**Product**
A semi-rotary hand pump: a wall-mounted pump worked by rocking a lever to and fro.

**Who needs it and why**
Farms, workshops and boat yards move diesel, paraffin, light oil and water where there is no power. They want a pump that stays on the wall for decades and can be repaired there.

**Performance**
- 50 L/min at 55 double strokes a minute, up to the full head
- Total head 20 m (2 bar); casing at least four times as strong as that needs
- Draws from 6 m below once wetted
- Hand force at full head: 200 N at most
- Survives pulls half as hard again as full-head work needs

**Fitting**
- Pipes: G1½ male to ISO 228, one from below and one from above, in line
- Wall: two M10 bolts, 218 mm apart on a level line, with the pipes midway between them
- The pump comes off the wall without turning the pipes
- At most 400 mm long including pipe connections, and 260 mm out from the wall
- Handle stays within 500 mm of its pivot; the fitter chooses its direction in quarter turns
- At most 20 kg, so that one person can hang it

**Use and care**
- Outdoors, with frost; can be drained on the wall
- A weeping shaft is cured with a spanner, without opening the pump

**Business**
- 3,000 a year
- Works cost: €150 at most
- Maker: a small foundry with a machine shop. Special tooling must pay for itself within a year. One fitter assembles with hand tools and a bench press.

The designer's answer:

**What the brief comes down to**

50 L/min at 55 double strokes is 0.91 L each, before leakage. For a pump that delivers both ways, torque = pressure × volume / (2 × swing in radians). A long swing therefore saves effort.

**Decisions**

1. **Deliver on both strokes.** A two-armed wing and a V-shaped divider over the inlet make a suction room, two working rooms and a delivery room. Two suction flaps sit on the divider and two delivery flaps on the wing. With one working room, the chamber would have to be twice as deep for the same volume, and the pump would stand 347 mm off the wall.

2. **Swing 110°.** The divider takes 70° of the half circle, which leaves room for its windows and screws. Its lips stop the wing, so no outside stop is needed.

3. **Chamber 166 mm bore, 96 mm deep, hub 44 mm.** Swept volume is 1.92 × 96 × (83² − 22²) = 1.18 L. At 80 mm deep it would be 0.98 L, and slip would leave only 42 to 48 L/min of diesel at full head. The extra 16 mm costs every user a fifth more effort and adds about 1 kg. A 140 mm bore would need 139 mm of depth and put the pump 294 mm off the wall. A 200 mm bore with the same 7 mm wall would bring the drum within 2 mm of the wall bolts' centres.

4. **Grey iron outside, brass inside.** Cost decides this. A bronze casing would resist water better, but most of the 18.5 kg is casing, so only wing, divider, flaps and gland ring are brass.

5. **A separate divider.** Cast into the body, it would block the tool that turns the bore. Instead it is bedded in the finished bore and held by two M8 screws from behind, under copper washers. Pressure pushes it sideways with 0.2 × 96 × 61 = 1,170 N.

6. **Seal the wing by close fit.** It has 0.1 mm of play at each tip and side. A flat cover gasket would add its own scatter to that play, so the cover seats iron on iron and an O-ring round its spigot seals. An oiled leather strip in the divider's tip rubs on the hub and parts the working rooms.

7. **Flaps that need no springs.** With the inlet down, they fall shut by weight. A heel limits lift to 30°. The steepest seat leans 55°, so an open flap reaches 85° and still falls back.

8. **Shaft in C45 steel.** It is 22 mm in the wing and cover, with a 25 mm rear journal that also forms the wing's shoulder. A 6 mm key, 70 mm long, carries the torque. A 17 mm square gives the lever four positions.

9. **A packed gland.** A lip seal is simpler but can't be tightened. Five braid rings sit in a 32 mm box under a ring and an M45×2 nut, which has 6 mm of take-up.

10. **Iron lever, wooden grip.** A hand 150 mm out on a bare iron arm would need 480 N. A beech grip wedged on a 1:12 taper takes the handle to 436 mm. The arm is ductile iron because the load reverses at every stroke.

11. **Bolted pipe connections.** Two counterflanges stay on the pipes when the pump comes off. Nitrile gaskets lie between raised faces, and a lip in each gasket's bore stops suction drawing it in.

**Making, at 3,000 a year**

- **Body:** sand-cast on one core, parted through ports and shaft. Chamber, floor, rim and rear bearing are turned in one chucking, so they share an axis. The drum wall is 7 mm; pressure alone puts only 0.2 × 83 / 7 = 2.4 MPa in it.
- **Cover, gland nut, counterflanges:** sand-cast with draft, then turned and threaded. The M45×2 threads have reliefs for the tool.
- **Wing and divider:** sand-cast brass. Cutters must reach the seats.
- **Flaps:** hot-stamped in brass, then milled and drilled. One shape for all four places spreads the die over 12,000 a year.
- **Lever:** sand-cast, parted in the arm's middle plane; square hole broached.
- **Shaft:** turned and milled, then ground between centres.
- **Grip:** turned and taper-bored in beech, with a ferrule of steel tube rolled on against splitting.
- **Gland ring:** turned from hollow brass bar.
- **Gaskets and strip:** cut on steel-rule dies.
- **Bought:** screws, nuts, washers, key, clevis and split pins, O-ring, packing. Cover screws, divider screws and drain plugs are all M8 × 20.

**Assembly**

1. Lay the key in the shaft and press on the wing to the shoulder.
2. Hang the flaps on wing and divider; check that each falls shut.
3. Push the strip into the divider, lower it over the inlet and start its screws.
4. Lower in the wing. The strip now pushes the divider against the bore; tighten its screws.
5. Fit O-ring, cover and six screws.
6. Add packing, gland ring and gland nut.
7. Fit drain plugs, gaskets and counterflanges.
8. Fit lever, hardened washer and M12 nut with thread lock. Test, then pack the grip loose.

**Check against the brief**

- **Flow: diesel to be measured, water missed at full head.** The wing sweeps 65 L/min at 55 double strokes. I estimate that 7 to 14 L/min of diesel slips past at 2 bar, leaving 51 to 58, with next to nothing to spare at worst. Water slips more, and I expect it to pass the 15 L/min that the sweep allows. Paraffin, thinner than diesel, isn't shown either. Low heads should reach 50. Diesel and water must both be measured at 2 bar, with the wing pushed to one side. From that, a closer play that holds water's slip below 15 L/min has to be worked out; the model doesn't have it. More depth is no way out, as at 102 mm the hand force would pass 200 N.
- **Casing: met.** Even a plain disc as thin as the back wall's spot faces sees 1.24 × 0.2 × (83/7)² = 35 MPa. Grey iron breaks at about 200, a factor above 5.
- **Suction from 6 m: to be tested.** The strip's 0.15 mm squeeze is the doubtful point.
- **Hand force: to be measured.** Pressure gives 0.2 × 96 × 6405 / 2 = 61 N m. With friction I expect 72 N m, or 190 N at a hand 380 mm out, too near the limit of 200 N to rest on a guessed friction.
- **Hard pull: met in shaft and key, to be tested in the lever's hub and the grip.** At 108 N m the square sees 108,000 / (0.208 × 17³) = 106 MPa, about 170 with its notch; normalised C45 yields in shear at about 175 and bears about 150 reversed, where daily work puts 113. The key presses the wing's hub at 108,000 / (11 × 2.5 × 64) = 61 MPa; a 56 mm key would press it at 79, and sand-cast brass yields at about 80. The lever's arm sees 110 MPa in bending, but its hub has only about 3 mm of iron outside the square's corners, so its stress must be worked out too. The beech has little reserve, so its socket is 10 mm deeper than the arm and the grip can be driven on again.
- **Pipes and wall bolts: met.** G1½ threads; 11.5 mm holes 218 mm apart. The cover's edge overhangs the wall bolts, so they need an open spanner from the side.
- **Removal without turning pipes: met.** Unbolted, the pump slides forward, as its 1.5 mm lips clear the 2.5 mm gaps.
- **Size: met.** 357 mm long, 251 mm off the wall, handle radius 436 mm.
- **Mass: met,** about 18.5 kg.
- **Handle direction and gland adjustment: met.** Four positions on the square; a 57 mm spanner on the gland nut.
- **Draining: met, but for small pools.** The cover has a plug near the foot of each working room and a third just above the lowered wing arm, which empties the delivery room with the lever at that stop. With a single plug, the other rooms would have to be worked out by rocking the lever. Below the holes a pool stays in each room, about 15 mm deep at most. The suction room empties into the inlet pipe; where a foot valve keeps that pipe full, the lower flange must be slackened. Frost safety is to be tested.
- **Cost: not costed.** The iron casing, common flap and shared screw size serve it. The sum against €150 and the tooling's payback within a year are needed before release.
- **Wing play: a weak spot.** Nothing centres the wing endways, so one side can close while the other opens to 0.2 mm. A thrust washer or collar has to be worked out; the model has none.
- **Decades on the wall: not shown.** Water rusts the bore and the C45 shaft; their protection is still to be settled. Flaps, strip and packing are replaced from the front, but the divider's screws mean taking the pump down.

design.py (build123d, millimetres) builds the pieces and their assembly, and ends with product, the parts list, where each made piece names the folder of its shop programs. Its other words: bodies: what moves as one, the first standing still; joins: how the copies of a body hold; joints: a tree, each at 0 in the pose drawn; holds_by: the pair that keeps a setting, or hand, or load; stops: copies that meet at the end of a range; order: each copy with the way it comes from, and how far; show: about six seconds of the product at work; stands: false if it is held, hung or bolted down; mounted: what a wall, door or bench holds; set: formed after fitting; comes_out: pulls right out; beside: lies by the product; yearly: how many are made in a year; spec: the ratings, loads, sizes and flows of such a product; tolerances: datums, sizes and fits that matter, by piece.

FILE: design.py
"""Semi-rotary hand pump, size 5: a double-acting wing pump with G1 1/2 ports, inlet toward -x."""
from math import atan2, cos, degrees, radians, sin, sqrt, tan

from build123d import *


# Chamber
bore_d, depth, floor_z = 166, 96, 15
shaft_d = 22
swing, pose = 110, 34
wing_play, run_play = 0.1, 0.04  # a side round the wing; on the diameter in bearings and spigot
lead_in = 0.5  # chamfer on bores and shaft ends
draft = 1.5  # degrees, on cast faces

# Body
drum_d, back_z, back_draft = 180, 4, 3
rim_d, rim_t = 212, 12.5
spigot_h = 5
rim_z = floor_z + depth + spigot_h  # the cover seats here, iron on iron, and nowhere else
seal_bore, seal_cord, recess_d, recess_h = 165, 2, 171.5, 1.5  # an O-ring round the cover's spigot, squeezed by a quarter in the rim's recess
bearing_d, bearing_depth = 25, 10
lug_y, lug_r, lug_t, lug_hole, lug_flare = 109, 17, 16, 11.5, 22
foot = [(35, 0), (32, 78)]  # half width and place of the bar that joins the lugs
web_h, web_gap = 14, 32
port_z, port_x = 48, 149
port_d, port_flare = 38, 45  # the passage widens toward the chamber
neck_d, neck_root_d, neck_from = 58, 66.5, 72
seam_w, seam_h = 1.2, 0.4  # the fettled parting line along the necks
flange_r, ear_r, bolt_y, bolt_hole = 39, 15, 43, 9
flange_t, raised_d, raised_h = 15.5, 75, 4
nut_seat_x = port_x - raised_h - flange_t
nut_seat_d, nut_seat_y, nut_seat_h = 63, 66, 2.5  # the spot faces behind the flanges
screw_r, screw_d, screw_count = 95, 8, 6
back_seat_d, back_seat_z = 22, 8  # spot faces in the back wall, for the divider's screws

# Cover and gland
cover_d, cover_t = 216, 8
ring_d, ring_bore, ring_z, ring_edge, panel_z = 172, 148, 12, 2.5, 6.5
rib_w, rib_foot, rib_z, flank = 11, 15.5, 11.5, 3.5  # flank: how far ring and collar spread toward the panel
collar_d, collar_z, collar_edge = 64, 17, 2.5
gland_d, gland_pitch, gland_z, relief_w = 45, 2, 47, 4  # M45x2
box_d, box_z, packing_count, packing_t = 32, 18, 5, 4.4  # the gland squeezes each square ring to this height
packing_w = (box_d - shaft_d) / 2
packing_spread = packing_w**2 / packing_t - packing_w
plug_r, plug_angles, plug_boss_d = 61, (147, 213, 239), 19  # at the foot of each working room, and above the lowered wing arm
gland_ring_d, gland_ring_bore, gland_ring_l = 31.7, 22.3, 13
cap_af, cap_h, cap_hole = 57, 37, 23
cap_top = 7
cap_bevel, cap_foot, cap_turn = 8, 3.5, -4

# Counterflanges
pipe_d, pipe_pitch, pipe_angle = 47.8, 2.309, 55  # G1 1/2 to ISO 228, Whitworth form
counter_raised, counter_t, counter_l, counter_boss_d = 3.5, 13.5, 27, 65
gasket_d, gasket_t, gasket_fitted = 76, 3, 2.5
gasket_bore, lip_h = 46, 1.5  # a lip in the gasket's bore keeps suction from drawing it in

# Shaft and lever
press_fit, seat_top = 0.02, 94  # a light press fit in the wing, which begins once the key has entered
key_w, key_l, key_z, shaft_keyway, hub_keyway = 6, 70, 69, 3.5, 2.8  # DIN 6885 A
shaft_z, collar_top = floor_z - bearing_depth + 0.5, floor_z + wing_play  # the thicker rear journal is the wing's shoulder
square_z, shaft_top = 203, 251
square, square_play, square_root, square_corner, square_lead = 17, 0.05, 0.03 * IN, 1.5, 0.8  # the hub's lead-in clears the flats' root radius
pilot_d, relief_l, stud_relief, seat_relief = 17.5, 3.15, 9.4, 21.4
stud_d, stud_pitch, centre_d = 12, 1.75, 5
boss_d, boss_h = 30, 34
lever_top = square_z + boss_h
shoulder_z = lever_top - 1  # the nut clamps the hub before it reaches the square
arm = [(0, 28, 9), (38, 27.5, 8.5), (194, 14.5, 6), (196, 11.5, 4.5)]  # place, width across the ribs, their thickness
arm_taper = (arm[1][1] - arm[2][1]) / (arm[2][0] - arm[1][0])

# Wing, divider (the V) and flaps
hub_d, hub_fillet, hub_dip, hub_lead = 44, 10, 2, 1  # the fillets dip into the arms to clear the suction flaps; the lead-in rides over the strip
wing_back, wing_seat, wing_lip, wing_web = 4, 18, 8, 1.5
fillet_x = wing_back + hub_dip - hub_fillet
fillet_y = sqrt((hub_d / 2 + hub_fillet) ** 2 - fillet_x**2)
hinge_at, hinge_h, hinge_d, hinge_play = 34, 5, 5, 0.6
ear_l, ear_w, ear_gap, ear_h, ear_hole = 12, 8.5, 29, 10.5, 5.1
hinge_l = ear_gap + 2 * ear_w
window_l, window_w, window_at, window_r = 24, 52, 23, 6
lip_at, seat_from = 40.5, -15.5  # along a seat from its hinge; the divider's lips stop the wing
flap_from, flap_l, flap_w, knuckle_w, knuckle_r, heel_t, lift = 8, 39, 60, 27.5, 4.5, 4, 30
heel_l = hinge_h / sin(radians(lift))  # the heel meets the seat at full lift
vee = 90 - swing / 2  # half angle of the divider
vee_seat, vee_wall, vee_foot, vee_nose, vee_gap = 7.5, 7, 17, 38, 0.2
vee_h = depth - 0.08  # stays clear of the cover
vee_screw_at, vee_thread_l, vee_drill_l, tap_drill = (39.5, -8), 14.5, 16.5, 6.8  # along and above a seat
strip_w, strip_t, strip_squeeze, groove_w = 4.5, 4, 0.15, 4.3  # the groove grips the strip
groove_x = hub_d / 2 + strip_t - strip_squeeze

# Grip
grip_l, grip_belly, grip_knob, grip_neck, grip_end = 365, 34.5, 30.5, 27.5, 19
ferrule_d, ferrule_wall, ferrule_l = 31.75, 1.2, 12  # 1 1/4 inch tube
ferrule_bore = ferrule_d - 2 * ferrule_wall
roll_l, roll_in = 2, 0.7  # the ferrule's rear edge is rolled into a groove in the wood
tenon_d = ferrule_bore + 0.08
socket_taper_l, socket_drill, socket_l = 93, 17, 135  # wedges on the arm over the whole taper; the arm's tip is free in the drilled hole beyond
socket_d = socket_drill + socket_taper_l * arm_taper
grip_at, grip_angle = (216, 78), 136.5

# Bought parts, as (outside, bore, thickness) or (thread, across flats, height)
flat_washer, lock_washer, lever_washer, plug_washer = (16, 8.4, 1.6), (14.8, 8.2, 2), (24, 13, 3), (14, 8.2, 1)
small_nut, lever_nut = (screw_d, 13, 6.8), (stud_d, 18, 10.8)
bolt_l = 60
screw_l = 20  # of cover screws, divider screws and drain plugs
clevis_l, clevis_head, clevis_hole, clevis_end = 50, (8, 2), 1.2, 2.9

BASE = (Align.CENTER, Align.CENTER, Align.MIN)
mid_z = floor_z + depth / 2
screw_places = PolarLocations(screw_r, screw_count, 30).locations
plug_places = [Rot(Z=angle) * Pos(plug_r, 0) for angle in plug_angles]
port_planes = [Plane((0, 0, port_z), (0, s, 0), (s, 0, 0)) for s in (-1, 1)]
# A seat's origin lies under its hinge; x runs outward along the seat and z stands on it.
wing_seats = [Plane((wing_seat, s * hinge_at, 0), (0, s, 0), (1, 0, 0)) for s in (1, -1)]
vee_seats = [Plane(Rot(Z=-s * vee) * Plane((-hinge_at, -s * vee_seat, 0), (-1, 0, 0), (0, s, 0)).location) for s in (1, -1)]
vee_screws = [tuple(seat.from_local_coords((vee_screw_at[0], 0, vee_screw_at[1])))[:2] for seat in vee_seats]


def turned(points, rounds=()):
    """A solid of revolution about z through (radius, z) points; rounds: (index of a point, radius)."""
    with BuildPart() as part:
        with BuildSketch(Plane.XZ) as section:
            Polygon(*points, align=None)
            for index, radius in rounds:
                fillet(section.vertices().sort_by_distance(points[index])[0], radius)
        revolve(axis=Axis.Z)
    return part.part


def drilled(d, length):
    """A blind hole with the drill's point, along z."""
    return turned([(0, 0), (d / 2, 0), (d / 2, length), (0, length + d / 2 / tan(radians(59)))])


def oval():
    """The outline of a two-bolt flange, long along x."""
    lean = (flange_r - ear_r) / bolt_y
    rise = sqrt(1 - lean**2)
    with BuildSketch() as outline:
        Circle(flange_r)
        with GridLocations(2 * bolt_y, 0, 2, 1):
            Circle(ear_r)
        side = [(flange_r * lean, flange_r * rise), (bolt_y + ear_r * lean, ear_r * rise)]
        half = [(x, -y) for x, y in side] + side[::-1]
        Polygon(*half, *[(-x, -y) for x, y in half], align=None)
    return outline.sketch


def port():
    """A neck with its flange, along z. The flange's back is a flat cone, for draft."""
    back, face = nut_seat_x - nut_seat_h, port_x - raised_h
    reach = bolt_y + ear_r + 1
    with BuildPart() as part:
        with BuildSketch():
            add(oval())
        extrude(amount=face)
        add(turned([(0, neck_from), (neck_root_d / 2, neck_from), (neck_d / 2, back), (reach, back + 1.2), (reach, face), (0, face)], [(2, 4)]), mode=Mode.INTERSECT)
        fillet(part.faces().filter_by(GeomType.CONE).sort_by(Axis.Z)[-1].outer_wire().edges(), 1.5)
        with Locations((0, 0, face)):
            Cylinder(raised_d / 2, raised_h, align=BASE)
            Cylinder(gasket_bore / 2, raised_h + lip_h, align=BASE)
    return part.part


def passage(length):
    """The cored way through a neck, along z."""
    return turned([(0, neck_from), (port_flare / 2, neck_from), (port_d / 2, nut_seat_x), (port_d / 2, length), (0, length)])


def feet():
    """The bar across the back with a lug at each end, and a web along each side of a lug."""
    lean = radians(lug_flare)
    touch = (lug_r * cos(lean), lug_y + lug_r * sin(lean))
    root, tip = foot[1][1], lug_y + lug_r
    with BuildPart() as part:
        with BuildSketch():
            with BuildLine():
                mirror(Polyline(*foot, touch), Plane.YZ)
                ThreePointArc(touch, (0, tip), (-touch[0], touch[1]))
                Line(foot[0], (-foot[0][0], 0))
            make_face()
        extrude(amount=lug_t + web_h)
        with BuildSketch(Plane.YZ):
            Polygon((0, 0), (tip + 1, 0), (tip + 1, lug_t - 0.5), (lug_y, lug_t), (root + 6, lug_t + web_h), (0, lug_t + web_h), align=None)
        extrude(amount=foot[0][0] + 1, both=True, mode=Mode.INTERSECT)
        with BuildSketch(Plane.XZ.offset(-lug_y)):
            with Locations((0, lug_t + web_h)):
                RectangleRounded(web_gap, 2 * web_h, 3)
        extrude(amount=lug_y - root, taper=draft, mode=Mode.SUBTRACT)
        fillet(part.edges().filter_by_position(Axis.Z, lug_t - 1, lug_t).filter_by_position(Axis.Y, lug_y + 1, tip + 1), 2)
        mirror(about=Plane.XZ)
    return part.part


def body_casting():
    """The body's outside, before it is hollowed and drilled."""
    drum, under = drum_d / 2, rim_z - rim_t
    with BuildPart() as part:
        add(turned([(0, back_z - 1), (drum, back_z - 1), (drum, rim_z), (0, rim_z)], [(1, 7)]), rotation=(0, 0, 90))
        with Locations(*port_planes):
            add(port())
        fillet(part.edges(Select.NEW), 3)
        with BuildSketch(Plane.XZ.shift_origin((0, 0, port_z))):
            root, end, back = neck_root_d / 2 + seam_h, neck_d / 2 + seam_h, nut_seat_x - nut_seat_h
            Polygon((neck_from, -root), (back, -end), (back, end), (neck_from, root), align=None)
            mirror(about=Plane.YZ)
        extrude(amount=seam_w / 2, both=True)
        with BuildSketch(Plane.YZ):
            Polygon((-drum, 0), (drum, 0), (drum, back_z + back_draft), (0, back_z), (-drum, back_z + back_draft), align=None)
        extrude(amount=drum, both=True, mode=Mode.SUBTRACT)
        add(turned([(0, under - 3.5), (drum - 1, under - 3.5), (drum + 2, under - 1), (rim_d / 2, under), (rim_d / 2, rim_z), (0, rim_z)], [(3, 2)]))
        add(feet())
    return part.part


def make_body():
    r, pivot, recess_z = bore_d / 2, bearing_d / 2, rim_z - recess_h
    with BuildPart() as part:
        add(body_casting())
        add(turned([(0, floor_z - bearing_depth), (pivot, floor_z - bearing_depth), (pivot, floor_z - lead_in), (pivot + lead_in, floor_z),
                    (r, floor_z), (r, recess_z - 0.3), (r + 0.3, recess_z), (recess_d / 2, recess_z), (recess_d / 2, rim_z), (0, rim_z)]), mode=Mode.SUBTRACT)
        with Locations(*port_planes):
            add(passage(port_x + lip_h), mode=Mode.SUBTRACT)
            with Locations((bolt_y, 0, nut_seat_x), (-bolt_y, 0, nut_seat_x)):
                Cylinder(bolt_hole / 2, flange_t, align=BASE, mode=Mode.SUBTRACT)
            with Locations((nut_seat_y, 0, nut_seat_x - 3), (-nut_seat_y, 0, nut_seat_x - 3)):
                Cylinder(nut_seat_d / 2, 6, mode=Mode.SUBTRACT)
        with Locations(*[Pos(Z=rim_z) * place for place in screw_places]):
            Hole(screw_d / 2, rim_t + 5)
        with Locations((0, lug_y, lug_t), (0, -lug_y, lug_t)):
            Hole(lug_hole / 2, lug_t)
        with Locations(*vee_screws):
            Cylinder(bolt_hole / 2, floor_z, align=BASE, mode=Mode.SUBTRACT)
            Cylinder(back_seat_d / 2, back_seat_z, align=BASE, mode=Mode.SUBTRACT)
    return part.part


def cover_face():
    """The cast face of the cover: ring, six ribs, collar and three plug bosses."""
    with BuildPart() as part:
        add(turned([(0, 0), (ring_d / 2 + 2, 0), (ring_d / 2 + 1, ring_z), (ring_bore / 2, ring_z), (ring_bore / 2 - flank, panel_z), (collar_d / 2 + flank, panel_z),
                    (collar_d / 2, collar_z), (0, collar_z)], [(3, 3), (4, 2), (5, 2), (6, collar_edge)]))
        with BuildPart(mode=Mode.PRIVATE) as rib:
            with BuildSketch(Plane.YZ) as section:
                side = [(rib_foot / 2 + 2, 1), (rib_foot / 2 + 2, panel_z), (rib_foot / 2, panel_z), (rib_w / 2, rib_z)]
                Polygon(*side, *[(-y, z) for y, z in reversed(side)], align=None)
                fillet(section.vertices().group_by(Axis.Y)[-1], 4)
                fillet([section.vertices().sort_by_distance((s * rib_foot / 2, panel_z))[0] for s in (1, -1)], 2)
            extrude(amount=ring_bore / 2 + 2)
        with PolarLocations(0, screw_count, 30):
            add(rib.part)
        with Locations(*plug_places):
            add(turned([(0, 1), (plug_boss_d / 2 + 3, 1), (plug_boss_d / 2, collar_z), (0, collar_z)], [(2, 1.5)]))
    return part.part


def make_cover():
    spigot, boss, relief = (bore_d - run_play) / 2, gland_d / 2, gland_d / 2 - 1.5
    with BuildPart() as part:
        add(cover_face())
        add(turned([(0, 0), (ring_d / 2, 0), (ring_d / 2, ring_z), (ring_bore / 2, ring_z), (ring_bore / 2, collar_z), (0, collar_z)], [(2, ring_edge)]), mode=Mode.INTERSECT)
        add(turned([(0, -spigot_h), (spigot - lead_in, -spigot_h), (spigot, lead_in - spigot_h), (spigot, 0), (cover_d / 2, 0),
                    (cover_d / 2, cover_t - 1), (cover_d / 2 - 1, cover_t), (ring_d / 2 - 2, cover_t), (ring_d / 2 - 2, 1), (0, 1)]))
        add(turned([(0, collar_z), (relief, collar_z), (relief, collar_z + relief_w), (boss, collar_z + relief_w),
                    (boss, gland_z - 1.5), (relief, gland_z), (0, gland_z)]))
        add(turned([(0, -spigot_h), (shaft_d / 2 + lead_in, -spigot_h), (shaft_d / 2, lead_in - spigot_h), (shaft_d / 2, box_z), (box_d / 2, box_z),
                    (box_d / 2, gland_z - 1), (box_d / 2 + 1, gland_z), (0, gland_z)]), mode=Mode.SUBTRACT)
        with Locations(*screw_places):
            Hole(bolt_hole / 2)
        with Locations(*plug_places):
            Hole(screw_d / 2)
    return part.part


def cap_casting(stock=0):
    """The gland nut's hexagon, with draft toward its open end."""
    with BuildPart() as part:
        with BuildSketch(Plane.XY.offset(cap_h + stock)) as section:
            RegularPolygon(cap_af / 2 + 0.3, 6, major_radius=False)
            fillet(section.vertices(), 6)
        extrude(amount=-cap_h - 2 * stock, taper=1)
    return part.part


def make_gland_nut():
    room, flat, thread, relief = cap_h - cap_top, cap_af / 2, gland_d / 2, (gland_d + lead_in) / 2
    with BuildPart() as part:
        add(cap_casting())
        add(turned([(0, 0), (flat - 1, 0), (flat + 5, cap_foot), (flat + 5, cap_h - cap_bevel), (flat - 0.5, cap_h), (0, cap_h)]), mode=Mode.INTERSECT)
        add(turned([(0, 0), (thread + lead_in, 0), (thread, lead_in), (thread, room - relief_w), (relief, room - relief_w), (relief, room),
                    (cap_hole / 2, room), (cap_hole / 2, cap_h), (0, cap_h)]), mode=Mode.SUBTRACT)
    return part.part


def ring(outside, inside, length, edge=0):
    with BuildPart() as part:
        Cylinder(outside / 2, length, align=BASE)
        if edge:
            chamfer(part.edges().filter_by(GeomType.CIRCLE), edge)
        Hole(inside / 2)
    return part.part


def make_gland_ring():
    return ring(gland_ring_d, gland_ring_bore, gland_ring_l, lead_in)


def make_counterflange():
    back, boss, thread = counter_raised + counter_t, counter_boss_d / 2, pipe_d / 2
    with BuildPart() as part:
        with BuildSketch(Plane.XY.offset(counter_raised)):
            add(oval())
        extrude(amount=counter_t, taper=draft)
        Cylinder(raised_d / 2, counter_raised, align=BASE)
        add(turned([(0, back), (boss, back), (boss, counter_l - 1), (boss - 1, counter_l), (0, counter_l)]))
        add(turned([(0, 0), (thread, 0), (thread, counter_l - lead_in), (thread + lead_in, counter_l), (0, counter_l)]), mode=Mode.SUBTRACT)
        with Locations((bolt_y, 0), (-bolt_y, 0)):
            Hole(bolt_hole / 2)
    return part.part


def make_flange_gasket():
    return ring(gasket_d, gasket_bore, gasket_t)


def make_key():
    # Round-ended, standing on the floor of its keyway
    with BuildPart() as part:
        with BuildSketch(Plane.YZ.offset(shaft_d / 2 - shaft_keyway)):
            with Locations((0, key_z)):
                SlotOverall(key_l, key_w, rotation=90)
        extrude(amount=key_w)
    return part.part


def make_shaft():
    """Along z, at its height in the pump, with a centre hole at each end."""
    rear, journal, seat, stud = (bearing_d - run_play) / 2, (shaft_d - run_play) / 2, (shaft_d + press_fit) / 2, stud_d / 2
    groove, relief, centre_l = seat_relief / 2, stud_relief / 2, centre_d / 2 / tan(radians(30))
    with BuildPart() as part:
        add(turned([(0, shaft_z + centre_l), (centre_d / 2, shaft_z), (rear - lead_in, shaft_z), (rear, shaft_z + lead_in), (rear, collar_top),
                    (groove, collar_top), (groove, collar_top + relief_l), (seat, collar_top + relief_l), (seat, seat_top), (journal, seat_top),
                    (journal, shoulder_z - 1), (journal - 1, shoulder_z), (relief, shoulder_z), (relief, shoulder_z + relief_l), (stud, shoulder_z + relief_l),
                    (stud, shaft_top - stud + relief), (relief, shaft_top), (centre_d / 2, shaft_top), (0, shaft_top - centre_l)]))
        with BuildPart(mode=Mode.SUBTRACT) as flats:
            with BuildSketch(Plane.XY.offset(square_z)):
                Circle(shaft_d)
                Rectangle(square, square, mode=Mode.SUBTRACT)
            extrude(amount=boss_h)
            fillet(flats.edges().filter_by(GeomType.LINE).group_by(Axis.Z)[0], square_root)
        add(make_key(), mode=Mode.SUBTRACT)
    return part.part


def seat_fittings():
    """Two hinge ears with their bore, and the tool that opens the window, in a seat's coordinates."""
    with BuildPart() as ears:
        with GridLocations(0, ear_gap + ear_w, 1, 2):
            Box(ear_l, ear_w, ear_h, align=BASE)
        with Locations(Plane.XZ.shift_origin((0, 0, hinge_h))):
            Hole(ear_hole / 2)
    with BuildPart() as window:
        with BuildSketch():
            with Locations((window_at, 0)):
                RectangleRounded(window_l, window_w, window_r)
        extrude(amount=-vee_foot)
    return ears.part, window.part


def make_wing():
    # At mid-stroke, arms along y and flaps toward +x
    tip, half, hub = bore_d / 2 - wing_play, depth / 2 - wing_play, hub_d / 2
    ears, window = seat_fittings()
    with BuildPart() as part:
        with BuildSketch():
            Circle(hub)
            with Locations((wing_back, 0)):
                Rectangle(wing_seat - wing_back, bore_d, align=(Align.MIN, Align.CENTER))
            Polygon((0, 0), (fillet_x, -fillet_y), (wing_back, -fillet_y), (wing_back, fillet_y), (fillet_x, fillet_y), align=None)
            with Locations((fillet_x, fillet_y), (fillet_x, -fillet_y)):
                Circle(hub_fillet, mode=Mode.SUBTRACT)
            with Locations((wing_seat, 0)):
                Rectangle(2 * wing_web, 2 * (hinge_at + seat_from))
            with Locations(*[(wing_seat, s * (hinge_at + lip_at + 5)) for s in (1, -1)]):
                Rectangle(wing_lip, 10, align=(Align.MIN, Align.CENTER))
        extrude(amount=half, both=True)
        chamfer(part.edges().group_by(Axis.Z)[0].sort_by(Axis.X)[0], hub_lead)
        pivot = shaft_d / 2
        add(turned([(pivot, lead_in - half), (pivot + lead_in, -half), (tip - lead_in, -half), (tip, lead_in - half), (tip, half - lead_in), (tip - lead_in, half),
                    (pivot, half)]), mode=Mode.INTERSECT)
        with Locations(*wing_seats):
            add(ears)
            add(window, mode=Mode.SUBTRACT)
        Box(pivot + hub_keyway, key_w, depth, align=(Align.MIN, Align.CENTER, Align.CENTER), mode=Mode.SUBTRACT)
    return part.part


def vee_outline(*points):
    """A polygon through (along, above) points of the one seat and their mirror images."""
    side = [vee_seats[0].from_local_coords((u, 0, v)) for u, v in points]
    return [(p.X, p.Y) for p in side] + [(p.X, -p.Y) for p in reversed(side)]


def suction_room():
    """The cast hollow of the divider, with draft from its middle."""
    foot_at = window_at + window_l / 2 + 1
    nose = (vee_nose - (vee_seat + vee_wall) * sin(radians(vee))) / cos(radians(vee)) - hinge_at
    with BuildPart() as part:
        with BuildSketch() as section:
            Polygon(*vee_outline((nose, -vee_wall), (foot_at - 8, -vee_wall), (foot_at, -vee_foot), (bore_d / 2, -vee_foot)), align=None)
            fillet(section.vertices().sort_by(Axis.X)[2:], 3)
        extrude(amount=depth / 2 + 3, taper=-1)
        mirror(about=Plane.XY)
    return part.part


def make_divider():
    # A V over the inlet, bedded in the bore and screwed to the back wall; in the pump's axes and about its own mid-height
    arc, half, stop = (bore_d - run_play) / 2, vee_h / 2, vee_seat + wing_back
    ears, window = seat_fittings()
    with BuildPart() as part:
        with BuildSketch():
            Polygon(*vee_outline((-20, 0), (lip_at, 0), (lip_at, stop), (bore_d / 2, stop)), align=None)
            with Locations((-groove_x, 0)):
                Rectangle(groove_x, groove_w, align=(Align.MIN, Align.CENTER), mode=Mode.SUBTRACT)
        extrude(amount=half, both=True)
        nose = hub_d / 2 + vee_gap
        add(turned([(nose, -half), (arc - lead_in, -half), (arc, lead_in - half), (arc, half), (nose, half)]), mode=Mode.INTERSECT)
        add(suction_room(), mode=Mode.SUBTRACT)
        with Locations(*vee_seats):
            add(ears)
            add(window, mode=Mode.SUBTRACT)
        with Locations(*[(x, y, -half) for x, y in vee_screws]):
            Cylinder(screw_d / 2, vee_thread_l, align=BASE, mode=Mode.SUBTRACT)
            add(drilled(tap_drill, vee_drill_l), mode=Mode.SUBTRACT)
    return part.part

def flap_forging(stock=0):
    """About the hinge axis y, parted on z = 0: the plate lies below it and the heel above."""
    with BuildPart() as part:
        with BuildSketch() as plate:
            with Locations((flap_from, 0)):
                RectangleRounded(flap_l - flap_from, flap_w, 7, align=(Align.MIN, Align.CENTER))
            with Locations((1, 0)):
                Rectangle(flap_from, knuckle_w - 1, align=(Align.MIN, Align.CENTER))
        extrude(amount=-hinge_h - stock, taper=4)
        with BuildSketch():
            with Locations((-heel_l, 0)):
                RectangleRounded(heel_l, knuckle_w - 1, 2, align=(Align.MIN, Align.CENTER))
        extrude(amount=heel_t, taper=4)
        with Locations(Rot(X=90)):
            end = knuckle_w / 2
            add(turned([(0, -end - 0.4), (knuckle_r, -end), (knuckle_r, end), (0, end + 0.4)], [(1, 0.5), (2, 0.5)]))
    return part.part


def make_flap():
    # Loose on its pin, so that it finds its seat
    with BuildPart() as part:
        add(flap_forging())
        with Locations(Plane.XZ):
            Hole((hinge_d + hinge_play) / 2)
    return part.part


def make_strip():
    # Parts the two working rooms at the hub
    with BuildPart() as part:
        Box(depth, strip_w, strip_t, align=BASE)
    return part.part

def lever_casting(stock=0):
    """Arm along x, parted on z = 0. The crests of its four ribs lie on the cone of the grip's socket."""
    half = boss_h / 2 + stock
    end = boss_d / 2 - half * tan(radians(draft))
    with BuildPart() as part:
        for x, width, rib in arm:
            with BuildSketch(Plane.YZ.offset(x)) as section:
                with PolarLocations(0, 4):
                    Trapezoid(rib, width / 2, 90 - draft, align=(Align.CENTER, Align.MIN))
                Circle(width / 2, mode=Mode.INTERSECT)
                fillet(section.vertices().sort_by_distance((0, 0))[4:], 1)
                fillet(section.vertices().sort_by_distance((0, 0))[:4], width / 7)
        loft(ruled=True)
        add(turned([(0, -half), (end, -half), (boss_d / 2, 0), (end, half), (0, half)]))
        fillet(part.edges(Select.NEW), 2.5)
    return part.part


def make_lever():
    # Ductile iron of grade GJS-500-7
    with BuildPart() as part:
        add(lever_casting())
        with BuildSketch():
            RectangleRounded(square + square_play, square + square_play, square_corner)
        extrude(amount=boss_h, both=True, mode=Mode.SUBTRACT)
        chamfer(part.faces().sort_by(Axis.Z)[0].inner_wires()[0].edges(), square_lead)
        Hole(pilot_d / 2)
    return part.part


# The grip's outline from the ferrule on, as (z, diameter, radius of the arc that leads there)
grip_outline = [(ferrule_l, ferrule_d - 0.4, 0), (36, grip_belly, 150), (314, grip_neck, 25000), (332, (grip_neck + grip_knob) / 2, -200), (350, grip_knob, 200), (grip_l, grip_end, 24)]


def make_grip():
    tenon = tenon_d / 2
    with BuildPart() as part:
        with BuildSketch(Plane.XZ):
            with BuildLine():
                Polyline((grip_outline[-1][1] / 2, grip_l), (0, grip_l), (0, socket_taper_l), (socket_drill / 2, socket_taper_l),
                         (socket_d / 2, 0), (tenon - 1, 0), (tenon, 1), (tenon, ferrule_l - roll_l), (tenon - roll_in, ferrule_l), (grip_outline[0][1] / 2, ferrule_l))
                for (z0, d0, _), (z1, d1, radius) in zip(grip_outline, grip_outline[1:]):
                    RadiusArc((d0 / 2, z0), (d1 / 2, z1), -radius)
            make_face()
        revolve(axis=Axis.Z)
        add(drilled(socket_drill, socket_l), mode=Mode.SUBTRACT)
    return part.part


def make_ferrule():
    outside, inside, bend = ferrule_d / 2, ferrule_bore / 2, ferrule_l - roll_l
    return turned([(inside, 0), (outside, 0), (outside, bend), (outside - roll_in, ferrule_l), (inside - roll_in, ferrule_l), (inside, bend)])


def hexagon(af, height):
    with BuildPart() as part:
        with BuildSketch():
            RegularPolygon(af / 2, 6, major_radius=False)
        extrude(amount=height)
        add(turned([(0, 0), (af / 2, 0), (af * 0.6, af * 0.075), (af * 0.6, height - af * 0.075), (af / 2, height), (0, height)]), mode=Mode.INTERSECT)
    return part.part


def make_bolt(length):
    """ISO 4017 M8."""
    with BuildPart() as part:
        add(hexagon(13, 5.3))
        add(turned([(0, -length), (3.4, -length), (4, 0.6 - length), (4, 0), (0, 0)]))
    return part.part


def make_nut(d, af, height):
    """ISO 4032."""
    with BuildPart() as part:
        add(hexagon(af, height))
        Hole(d / 2)
    return part.part


def make_hinge_pin():
    # ISO 2341 B
    with BuildPart() as part:
        add(turned([(0, -clevis_l), (hinge_d / 2 - 1, -clevis_l), (hinge_d / 2, 1 - clevis_l), (hinge_d / 2, 0), (clevis_head[0] / 2, 0), (clevis_head[0] / 2, clevis_head[1]), (0, clevis_head[1])]))
        with Locations(Plane.YZ.shift_origin((0, 0, clevis_end - clevis_l))):
            Hole(clevis_hole / 2)
    return part.part


def make_split_pin():
    side = hinge_d / 2
    with BuildPart() as part:
        with BuildSketch():
            leg = [(-side - 0.3, 0.4), (side, 0.4), (side + 2, 2.4), (side + 2.3, 2.1)]
            Polygon(*[(x, -y) for x, y in leg], (side + 0.2, 0), *reversed(leg), align=None)
            with Locations((-side - 1, 0)):
                Circle(1)
                Circle(0.5, mode=Mode.SUBTRACT)
        extrude(amount=0.4, both=True)
    return part.part


def make_cover_seal():
    with BuildPart() as part:
        Torus((seal_bore + seal_cord) / 2, seal_cord / 2)
    return part.part


turn = Rot(Z=pose)
wing_place, vee_place = Pos(Z=mid_z) * turn, Pos(Z=floor_z + vee_h / 2)
hinges = [place * seat.location * Pos(Z=hinge_h) for place, seats in ((vee_place, vee_seats), (wing_place, wing_seats)) for seat in seats]
pin_places = [Pos(hinge.position) * Pos(Z=hinge_l / 2) * Plane((0, 0, 0), hinge.x_axis.direction, (0, 0, 1)).location for hinge in hinges]
back_places = [Pos(x, y, back_seat_z) * Rot(X=180) for x, y in vee_screws]
counter_x, washer_x = port_x + gasket_fitted, nut_seat_x - flat_washer[2]
bolt_places = [plane.location * Pos(y, 0) for plane in port_planes for y in (bolt_y, -bolt_y)]
gland_ring_z = rim_z + box_z + packing_count * packing_t
cap_z = gland_ring_z + gland_ring_l + cap_top - cap_h
grip_tilt = degrees(atan2((grip_belly - grip_knob) / 2, grip_outline[4][0] - grip_outline[1][0]))
grip_place = Pos(*grip_at, grip_belly / 2 + 0.24) * Rot(Z=grip_angle) * Rot(Y=90 + grip_tilt)

if __name__ == "__main__":
    flap, counterflange, flange_gasket = make_flap(), make_counterflange(), make_flange_gasket()
    cover_screw, flange_bolt, flange_nut = make_bolt(screw_l), make_bolt(bolt_l), make_nut(*small_nut)
    washer, spring_washer, packing = ring(*flat_washer), ring(*lock_washer), ring(box_d + packing_spread, shaft_d - packing_spread, packing_t)
    hinge_pin, split_pin, copper_ring = make_hinge_pin(), make_split_pin(), ring(*plug_washer)
    assembly = Compound(children=[
        Location() * make_body(),  # Body-1
        vee_place * make_divider(),  # Divider-1
        *[place * copper_ring for place in back_places],  # Divider washer
        *[place * Pos(Z=plug_washer[2]) * cover_screw for place in back_places],  # Divider screw
        Pos(-groove_x, 0, mid_z) * Rot(Y=90) * make_strip(),  # Sealing strip-1
        turn * make_shaft(),  # Shaft-1
        wing_place * make_wing(),  # Wing-1
        turn * make_key(),  # Wing key-1
        *[hinge * flap for hinge in hinges],  # Flap
        *[place * hinge_pin for place in pin_places],  # Hinge pin
        *[place * Pos(Z=clevis_end - clevis_l) * split_pin for place in pin_places],  # Split pin
        Pos(Z=rim_z - recess_h / 2) * make_cover_seal(),  # Cover O-ring-1
        Pos(Z=rim_z) * make_cover(),  # Cover-1
        *[Pos(Z=rim_z + cover_t) * place * Rot(Z=30) * cover_screw for place in screw_places],  # Cover screw
        *[Pos(Z=rim_z + collar_z) * place * copper_ring for place in plug_places],  # Plug washer
        *[Pos(Z=rim_z + collar_z + plug_washer[2]) * place * cover_screw for place in plug_places],  # Drain plug
        *[Pos(Z=rim_z + box_z + k * packing_t) * packing for k in range(packing_count)],  # Packing ring
        Pos(Z=gland_ring_z) * make_gland_ring(),  # Gland ring-1
        Pos(Z=cap_z) * Rot(Z=cap_turn) * make_gland_nut(),  # Gland nut-1
        Pos(Z=square_z + boss_h / 2) * turn * Rot(Z=90) * make_lever(),  # Lever-1
        Pos(Z=lever_top) * ring(*lever_washer),  # Lever washer-1
        Pos(Z=lever_top + lever_washer[2]) * make_nut(*lever_nut),  # Lever nut, thread lock-1
        *[plane.location * Pos(Z=(port_x + counter_x - gasket_t) / 2) * flange_gasket for plane in port_planes],  # Flange gasket
        *[plane.location * Pos(Z=counter_x) * counterflange for plane in port_planes],  # Counterflange
        *[place * Pos(Z=counter_x + counter_raised + counter_t) * Rot(Z=30) * flange_bolt for place in bolt_places],  # Flange bolt
        *[place * Pos(Z=washer_x) * washer for place in bolt_places],  # Flange washer
        *[place * Pos(Z=washer_x - lock_washer[2]) * spring_washer for place in bolt_places],  # Spring washer
        *[place * Pos(Z=washer_x - lock_washer[2] - small_nut[2]) * Rot(Z=30) * flange_nut for place in bolt_places],  # Flange nut
        grip_place * make_grip(),  # Grip-1
        grip_place * make_ferrule(),  # Ferrule-1
    ])


def copies(name, *numbers):
    return [f"{name}-{n}" for n in numbers]


def put(names, way, travel):
    return {"put": names, "from": list(way), "travel": travel}


def thread(male, d, pitch, z0, z1):
    return [{"male": male, "d": d, "pitch": pitch, "from": [0, 0, z0], "to": [0, 0, z1]}]


def stroke(lever, first, second, seconds):
    """The lever moves while one suction flap and the opposite delivery flap stand open."""
    return {"move": {"lever": lever, flaps[0]: first, flaps[3]: first, flaps[1]: second, flaps[2]: second}, "seconds": seconds}


RED, UP, DOWN = "#e6322d paint", (0, 0, 1), (0, 0, -1)
flaps = ["suction flap A", "suction flap B", "delivery flap A", "delivery flap B"]
seats_of_flaps = ["Divider-1", "Divider-1", "Wing-1", "Wing-1"]
low, high = -swing / 2 - pose, swing / 2 - pose
gland_down, gland_off = [(rim_z + z - cap_z) / gland_pitch * 360 for z in (collar_z, gland_z)]
flap_steps = [[put([f"Flap-{n}"], hinge.z_axis.direction, 30), put([f"Hinge pin-{n}"], UP, 70), {"put": [f"Split pin-{n}"], "in_place": "opened"}] for n, hinge in enumerate(hinges, 1)]
port_steps = [step for n, s in ((1, -1), (2, 1)) for step in (
    put([f"Flange gasket-{n}"], (s, 0, 0), 20), put([f"Counterflange-{n}"], (s, 0, 0), 30), put(copies("Flange bolt", 2 * n - 1, 2 * n), (s, 0, 0), 80),
    *[{"put": copies(name, 2 * n - 1, 2 * n), "path": [[-s * 21, 0, 0], [0, 0, -60]]} for name in ("Flange washer", "Spring washer", "Flange nut")])]

product = {
    "name": "Semi-rotary hand pump",
    "yearly": 3000,
    "pieces": {
        "Body": {"folder": "body", "material": "cast iron", "finish": RED},
        "Cover": {"folder": "cover", "material": "cast iron", "finish": RED, "threads": thread(True, gland_d, gland_pitch, collar_z + relief_w, gland_z)},
        "Gland nut": {"folder": "gland_nut", "material": "cast iron", "finish": RED, "threads": thread(False, gland_d, gland_pitch, 0, cap_h - cap_top - relief_w)},
        "Counterflange": {"folder": "counterflange", "material": "cast iron", "finish": RED, "threads": thread(False, pipe_d, pipe_pitch, 0, counter_l)},
        "Lever": {"folder": "lever", "material": "ductile iron", "finish": RED},
        "Shaft": {"folder": "shaft", "material": "steel C45", "finish": RED},
        "Wing": {"folder": "wing", "material": "brass CC754S", "finish": "brass"},
        "Divider": {"folder": "divider", "material": "brass CC754S", "finish": "brass"},
        "Flap": {"folder": "flap", "material": "brass CW617N", "finish": "brass"},
        "Gland ring": {"folder": "gland_ring", "material": "brass C360", "finish": "brass"},
        "Sealing strip": {"folder": "strip", "material": "leather", "finish": "brown leather"},
        "Flange gasket": {"folder": "flange_gasket", "material": "rubber NBR", "finish": "#d8362e rubber"},
        "Grip": {"folder": "grip", "material": "beech", "finish": "#c4beb2 paint"},
        "Ferrule": {"folder": "ferrule", "material": "mild steel S235", "finish": "zinc steel", "set": True},
        "Packing ring": {"bought": "graphited cotton gland packing, 5 mm square, for a 22 x 32 box", "material": "fabric", "finish": "dark grey fabric", "grams": 3},
        "Cover O-ring": {"bought": f"ORING {seal_bore}x{seal_cord}", "material": "rubber NBR"},
        "Wing key": {"bought": f"DIN 6885 A parallel key {key_w}x{key_w}x{key_l}", "material": "steel C45", "finish": "steel", "grams": 19},
        "Hinge pin": {"bought": f"ISO 2341 B clevis pin {hinge_d}x{clevis_l}, A2 stainless", "material": "stainless steel 304", "finish": "stainless steel", "grams": 8},
        "Split pin": {"bought": "ISO 1234 split pin 1.2x8, A2 stainless", "material": "stainless steel 304", "finish": "stainless steel"},
        "Divider screw": {"bought": f"ISO4017 M8x{screw_l}", "finish": RED},
        "Divider washer": {"bought": "DIN 7603 A copper sealing ring 8x14x1", "material": "copper", "finish": RED, "grams": 1},
        "Cover screw": {"bought": f"ISO4017 M8x{screw_l}", "finish": RED},
        "Drain plug": {"bought": f"ISO4017 M8x{screw_l}", "finish": RED},
        "Plug washer": {"bought": "DIN 7603 A copper sealing ring 8x14x1", "material": "copper", "finish": RED, "grams": 1},
        "Lever washer": {"bought": "EN 14399-5 hardened washer M12", "material": "steel C45", "finish": RED, "grams": 8},  # bridges the corners of the square hole
        "Lever nut, thread lock": {"bought": "ISO4032 M12", "finish": RED},  # set with removable thread lock, as the torque reverses at each stroke
        "Flange bolt": {"bought": f"ISO4017 M8x{bolt_l}", "finish": RED},
        "Flange washer": {"bought": "ISO7089 M8", "finish": RED},
        "Spring washer": {"bought": "DIN 127 spring lock washer M8", "material": "spring steel", "finish": RED, "grams": 2},
        "Flange nut": {"bought": "ISO4032 M8", "finish": RED},
    },
    "bodies": {
        "casing": ["Body-1"],
        "wing": ["Wing-1", "Shaft-1", "Wing key-1", *copies("Hinge pin", 3, 4), *copies("Split pin", 3, 4), "Lever-1", "Lever washer-1", "Lever nut, thread lock-1"],
        "gland": ["Gland nut-1", "Gland ring-1"],
        **{name: [f"Flap-{n}"] for n, name in enumerate(flaps, 1)},
    },
    "joins": [["Shaft-1", "Wing-1", "press"], ["Ferrule-1", "Grip-1", "crimp"]],
    "joints": [
        {"name": "lever", "type": "hinge", "on": "casing", "moves": "wing", "at": [0, 0, mid_z], "axis": UP, "range": [low, high], "holds_by": ["Packing ring-1", "Shaft-1"]},
        {"name": "gland", "type": "screw", "on": "casing", "moves": "gland", "at": [0, 0, gland_ring_z], "axis": UP, "pitch": gland_pitch, "range": [gland_down, gland_off],
         "comes_out": True, "holds_by": ["Packing ring-5", "Gland ring-1"]},
        *[{"name": name, "type": "hinge", "on": on, "moves": name, "at": hinge.position, "axis": -hinge.y_axis.direction, "range": [0, lift], "holds_by": "load"}
          for name, hinge, on in zip(flaps, hinges, ("casing", "casing", "wing", "wing"))],
    ],
    "stops": [
        *[{"joint": "lever", "at": end, "between": ["Wing-1", "Divider-1"]} for end in (low, high)],
        {"joint": "gland", "at": gland_down, "between": ["Gland nut-1", "Cover-1"]},  # reached only when the packing is worn out
        *[{"joint": name, "at": end, "between": [f"Flap-{n}", seat]} for n, (name, seat) in enumerate(zip(flaps, seats_of_flaps), 1) for end in (0, lift)],
    ],
    "order": [
        {"put": ["Body-1"]},
        {"group": "divider", "steps": [{"put": ["Divider-1"]}, *flap_steps[0], *flap_steps[1], put(["Sealing strip-1"], (1, 0, 0), 20)]},
        put(["@divider"], UP, 126), put(copies("Divider washer", 1, 2), DOWN, 20), put(copies("Divider screw", 1, 2), DOWN, 40),
        {"group": "works", "steps": [{"put": ["Shaft-1"]}, put(["Wing key-1"], turn.x_axis.direction, 20), put(["Wing-1"], UP, 246), *flap_steps[2], *flap_steps[3]]},
        put(["@works"], UP, 126),  # the strip now beds the divider in the bore, and its screws are tightened
        {"group": "cover", "steps": [{"put": ["Cover-1"]}, put(["Cover O-ring-1"], DOWN, 20)]},
        put(["@cover"], UP, 150), put(copies("Cover screw", *range(1, screw_count + 1)), UP, 40),
        *[put([name], UP, 130) for name in (*copies("Packing ring", *range(1, packing_count + 1)), "Gland ring-1", "Gland nut-1")],
        put(copies("Plug washer", 1, 2, 3), UP, 30), put(copies("Drain plug", 1, 2, 3), UP, 40),
        *port_steps,
        *[put([name], UP, 60) for name in ("Lever-1", "Lever washer-1", "Lever nut, thread lock-1")],
        {"group": "grip", "steps": [{"put": ["Grip-1"]}, put(["Ferrule-1"], -grip_place.z_axis.direction, 25)]},
        put(["@grip"], UP, 60),
    ],
    "show": [
        stroke(0, lift, 0, 0.2), stroke(low + 8, lift, 0, 0.9), stroke(low, 0, 0, 0.2),
        stroke(low + 25, 0, lift, 0.3), stroke(high - 8, 0, lift, 0.9), stroke(high, 0, 0, 0.2),
        stroke(high - 25, lift, 0, 0.3), stroke(low + 8, lift, 0, 0.9), stroke(low, 0, 0, 0.2),
        stroke(low + 25, 0, lift, 0.3), stroke(-8, 0, lift, 0.8), stroke(0, 0, 0, 0.3),
    ],
    "stands": False, "mounted": ["Body-1"], "beside": ["Grip-1", "Ferrule-1"],
    "tolerances": {  # the sizes that set the wing's play and the divider's gap under the cover
        "Body": {"general": "ISO 2768-mK", "datums": [[screw_r, 0, rim_z], [0, bore_d / 2, mid_z]], "features": [
            {"at": [0, bore_d / 2, mid_z], "size": "H7"}, {"at": [0, bearing_d / 2, floor_z - 5], "size": "H7", "position": 0.035}, {"at": [0, 50, floor_z], "place": 0.02}]},
        "Cover": {"general": "ISO 2768-mK", "datums": [[screw_r, 0, 0], [0, (bore_d - run_play) / 2, -2]], "features": [
            {"at": [0, (bore_d - run_play) / 2, -2], "size": "h7"}, {"at": [0, shaft_d / 2, 5], "size": "H7", "position": 0.03}, {"at": [0, 50, -spigot_h], "place": 0.02}]},
        "Wing": {"general": "ISO 2768-mK", "datums": [[0, bearing_d / 2 - 0.5, wing_play - depth / 2], [0, shaft_d / 2, 0]], "features": [
            {"at": [0, shaft_d / 2, 0], "size": "H7"}, {"at": [0, 0, 0], "d": bore_d - 2 * wing_play, "size": "h8", "position": 0.03}, {"at": [10, 50, depth / 2 - wing_play], "place": 0.02}]},
        "Divider": {"general": "ISO 2768-mK", "datums": [[-30, 0, -vee_h / 2]], "features": [{"at": [-30, 0, vee_h / 2], "place": 0.02}]},
    },
    "spec": {
        "grams": 18500,
        "mates": [["Counterflange-1", "G1 1/2"], ["Counterflange-2", "G1 1/2"], ["Body-1", f"holes {2 * lug_y}"]],
        "loads": [{"in": "Body-1", "bar": 2}, {"joint": "lever", "newton_metres": 108}],
        "flows": [{"of": "diesel", "bar": 2, "in": [-port_x - 15, 0, port_z], "out": [port_x + 15, 0, port_z], "bore": 20,  # the clear way past an open flap; the ports are wider
                   "open": {name: lift for name in flaps}, "shut": {name: 0 for name in flaps}}],
    },
}
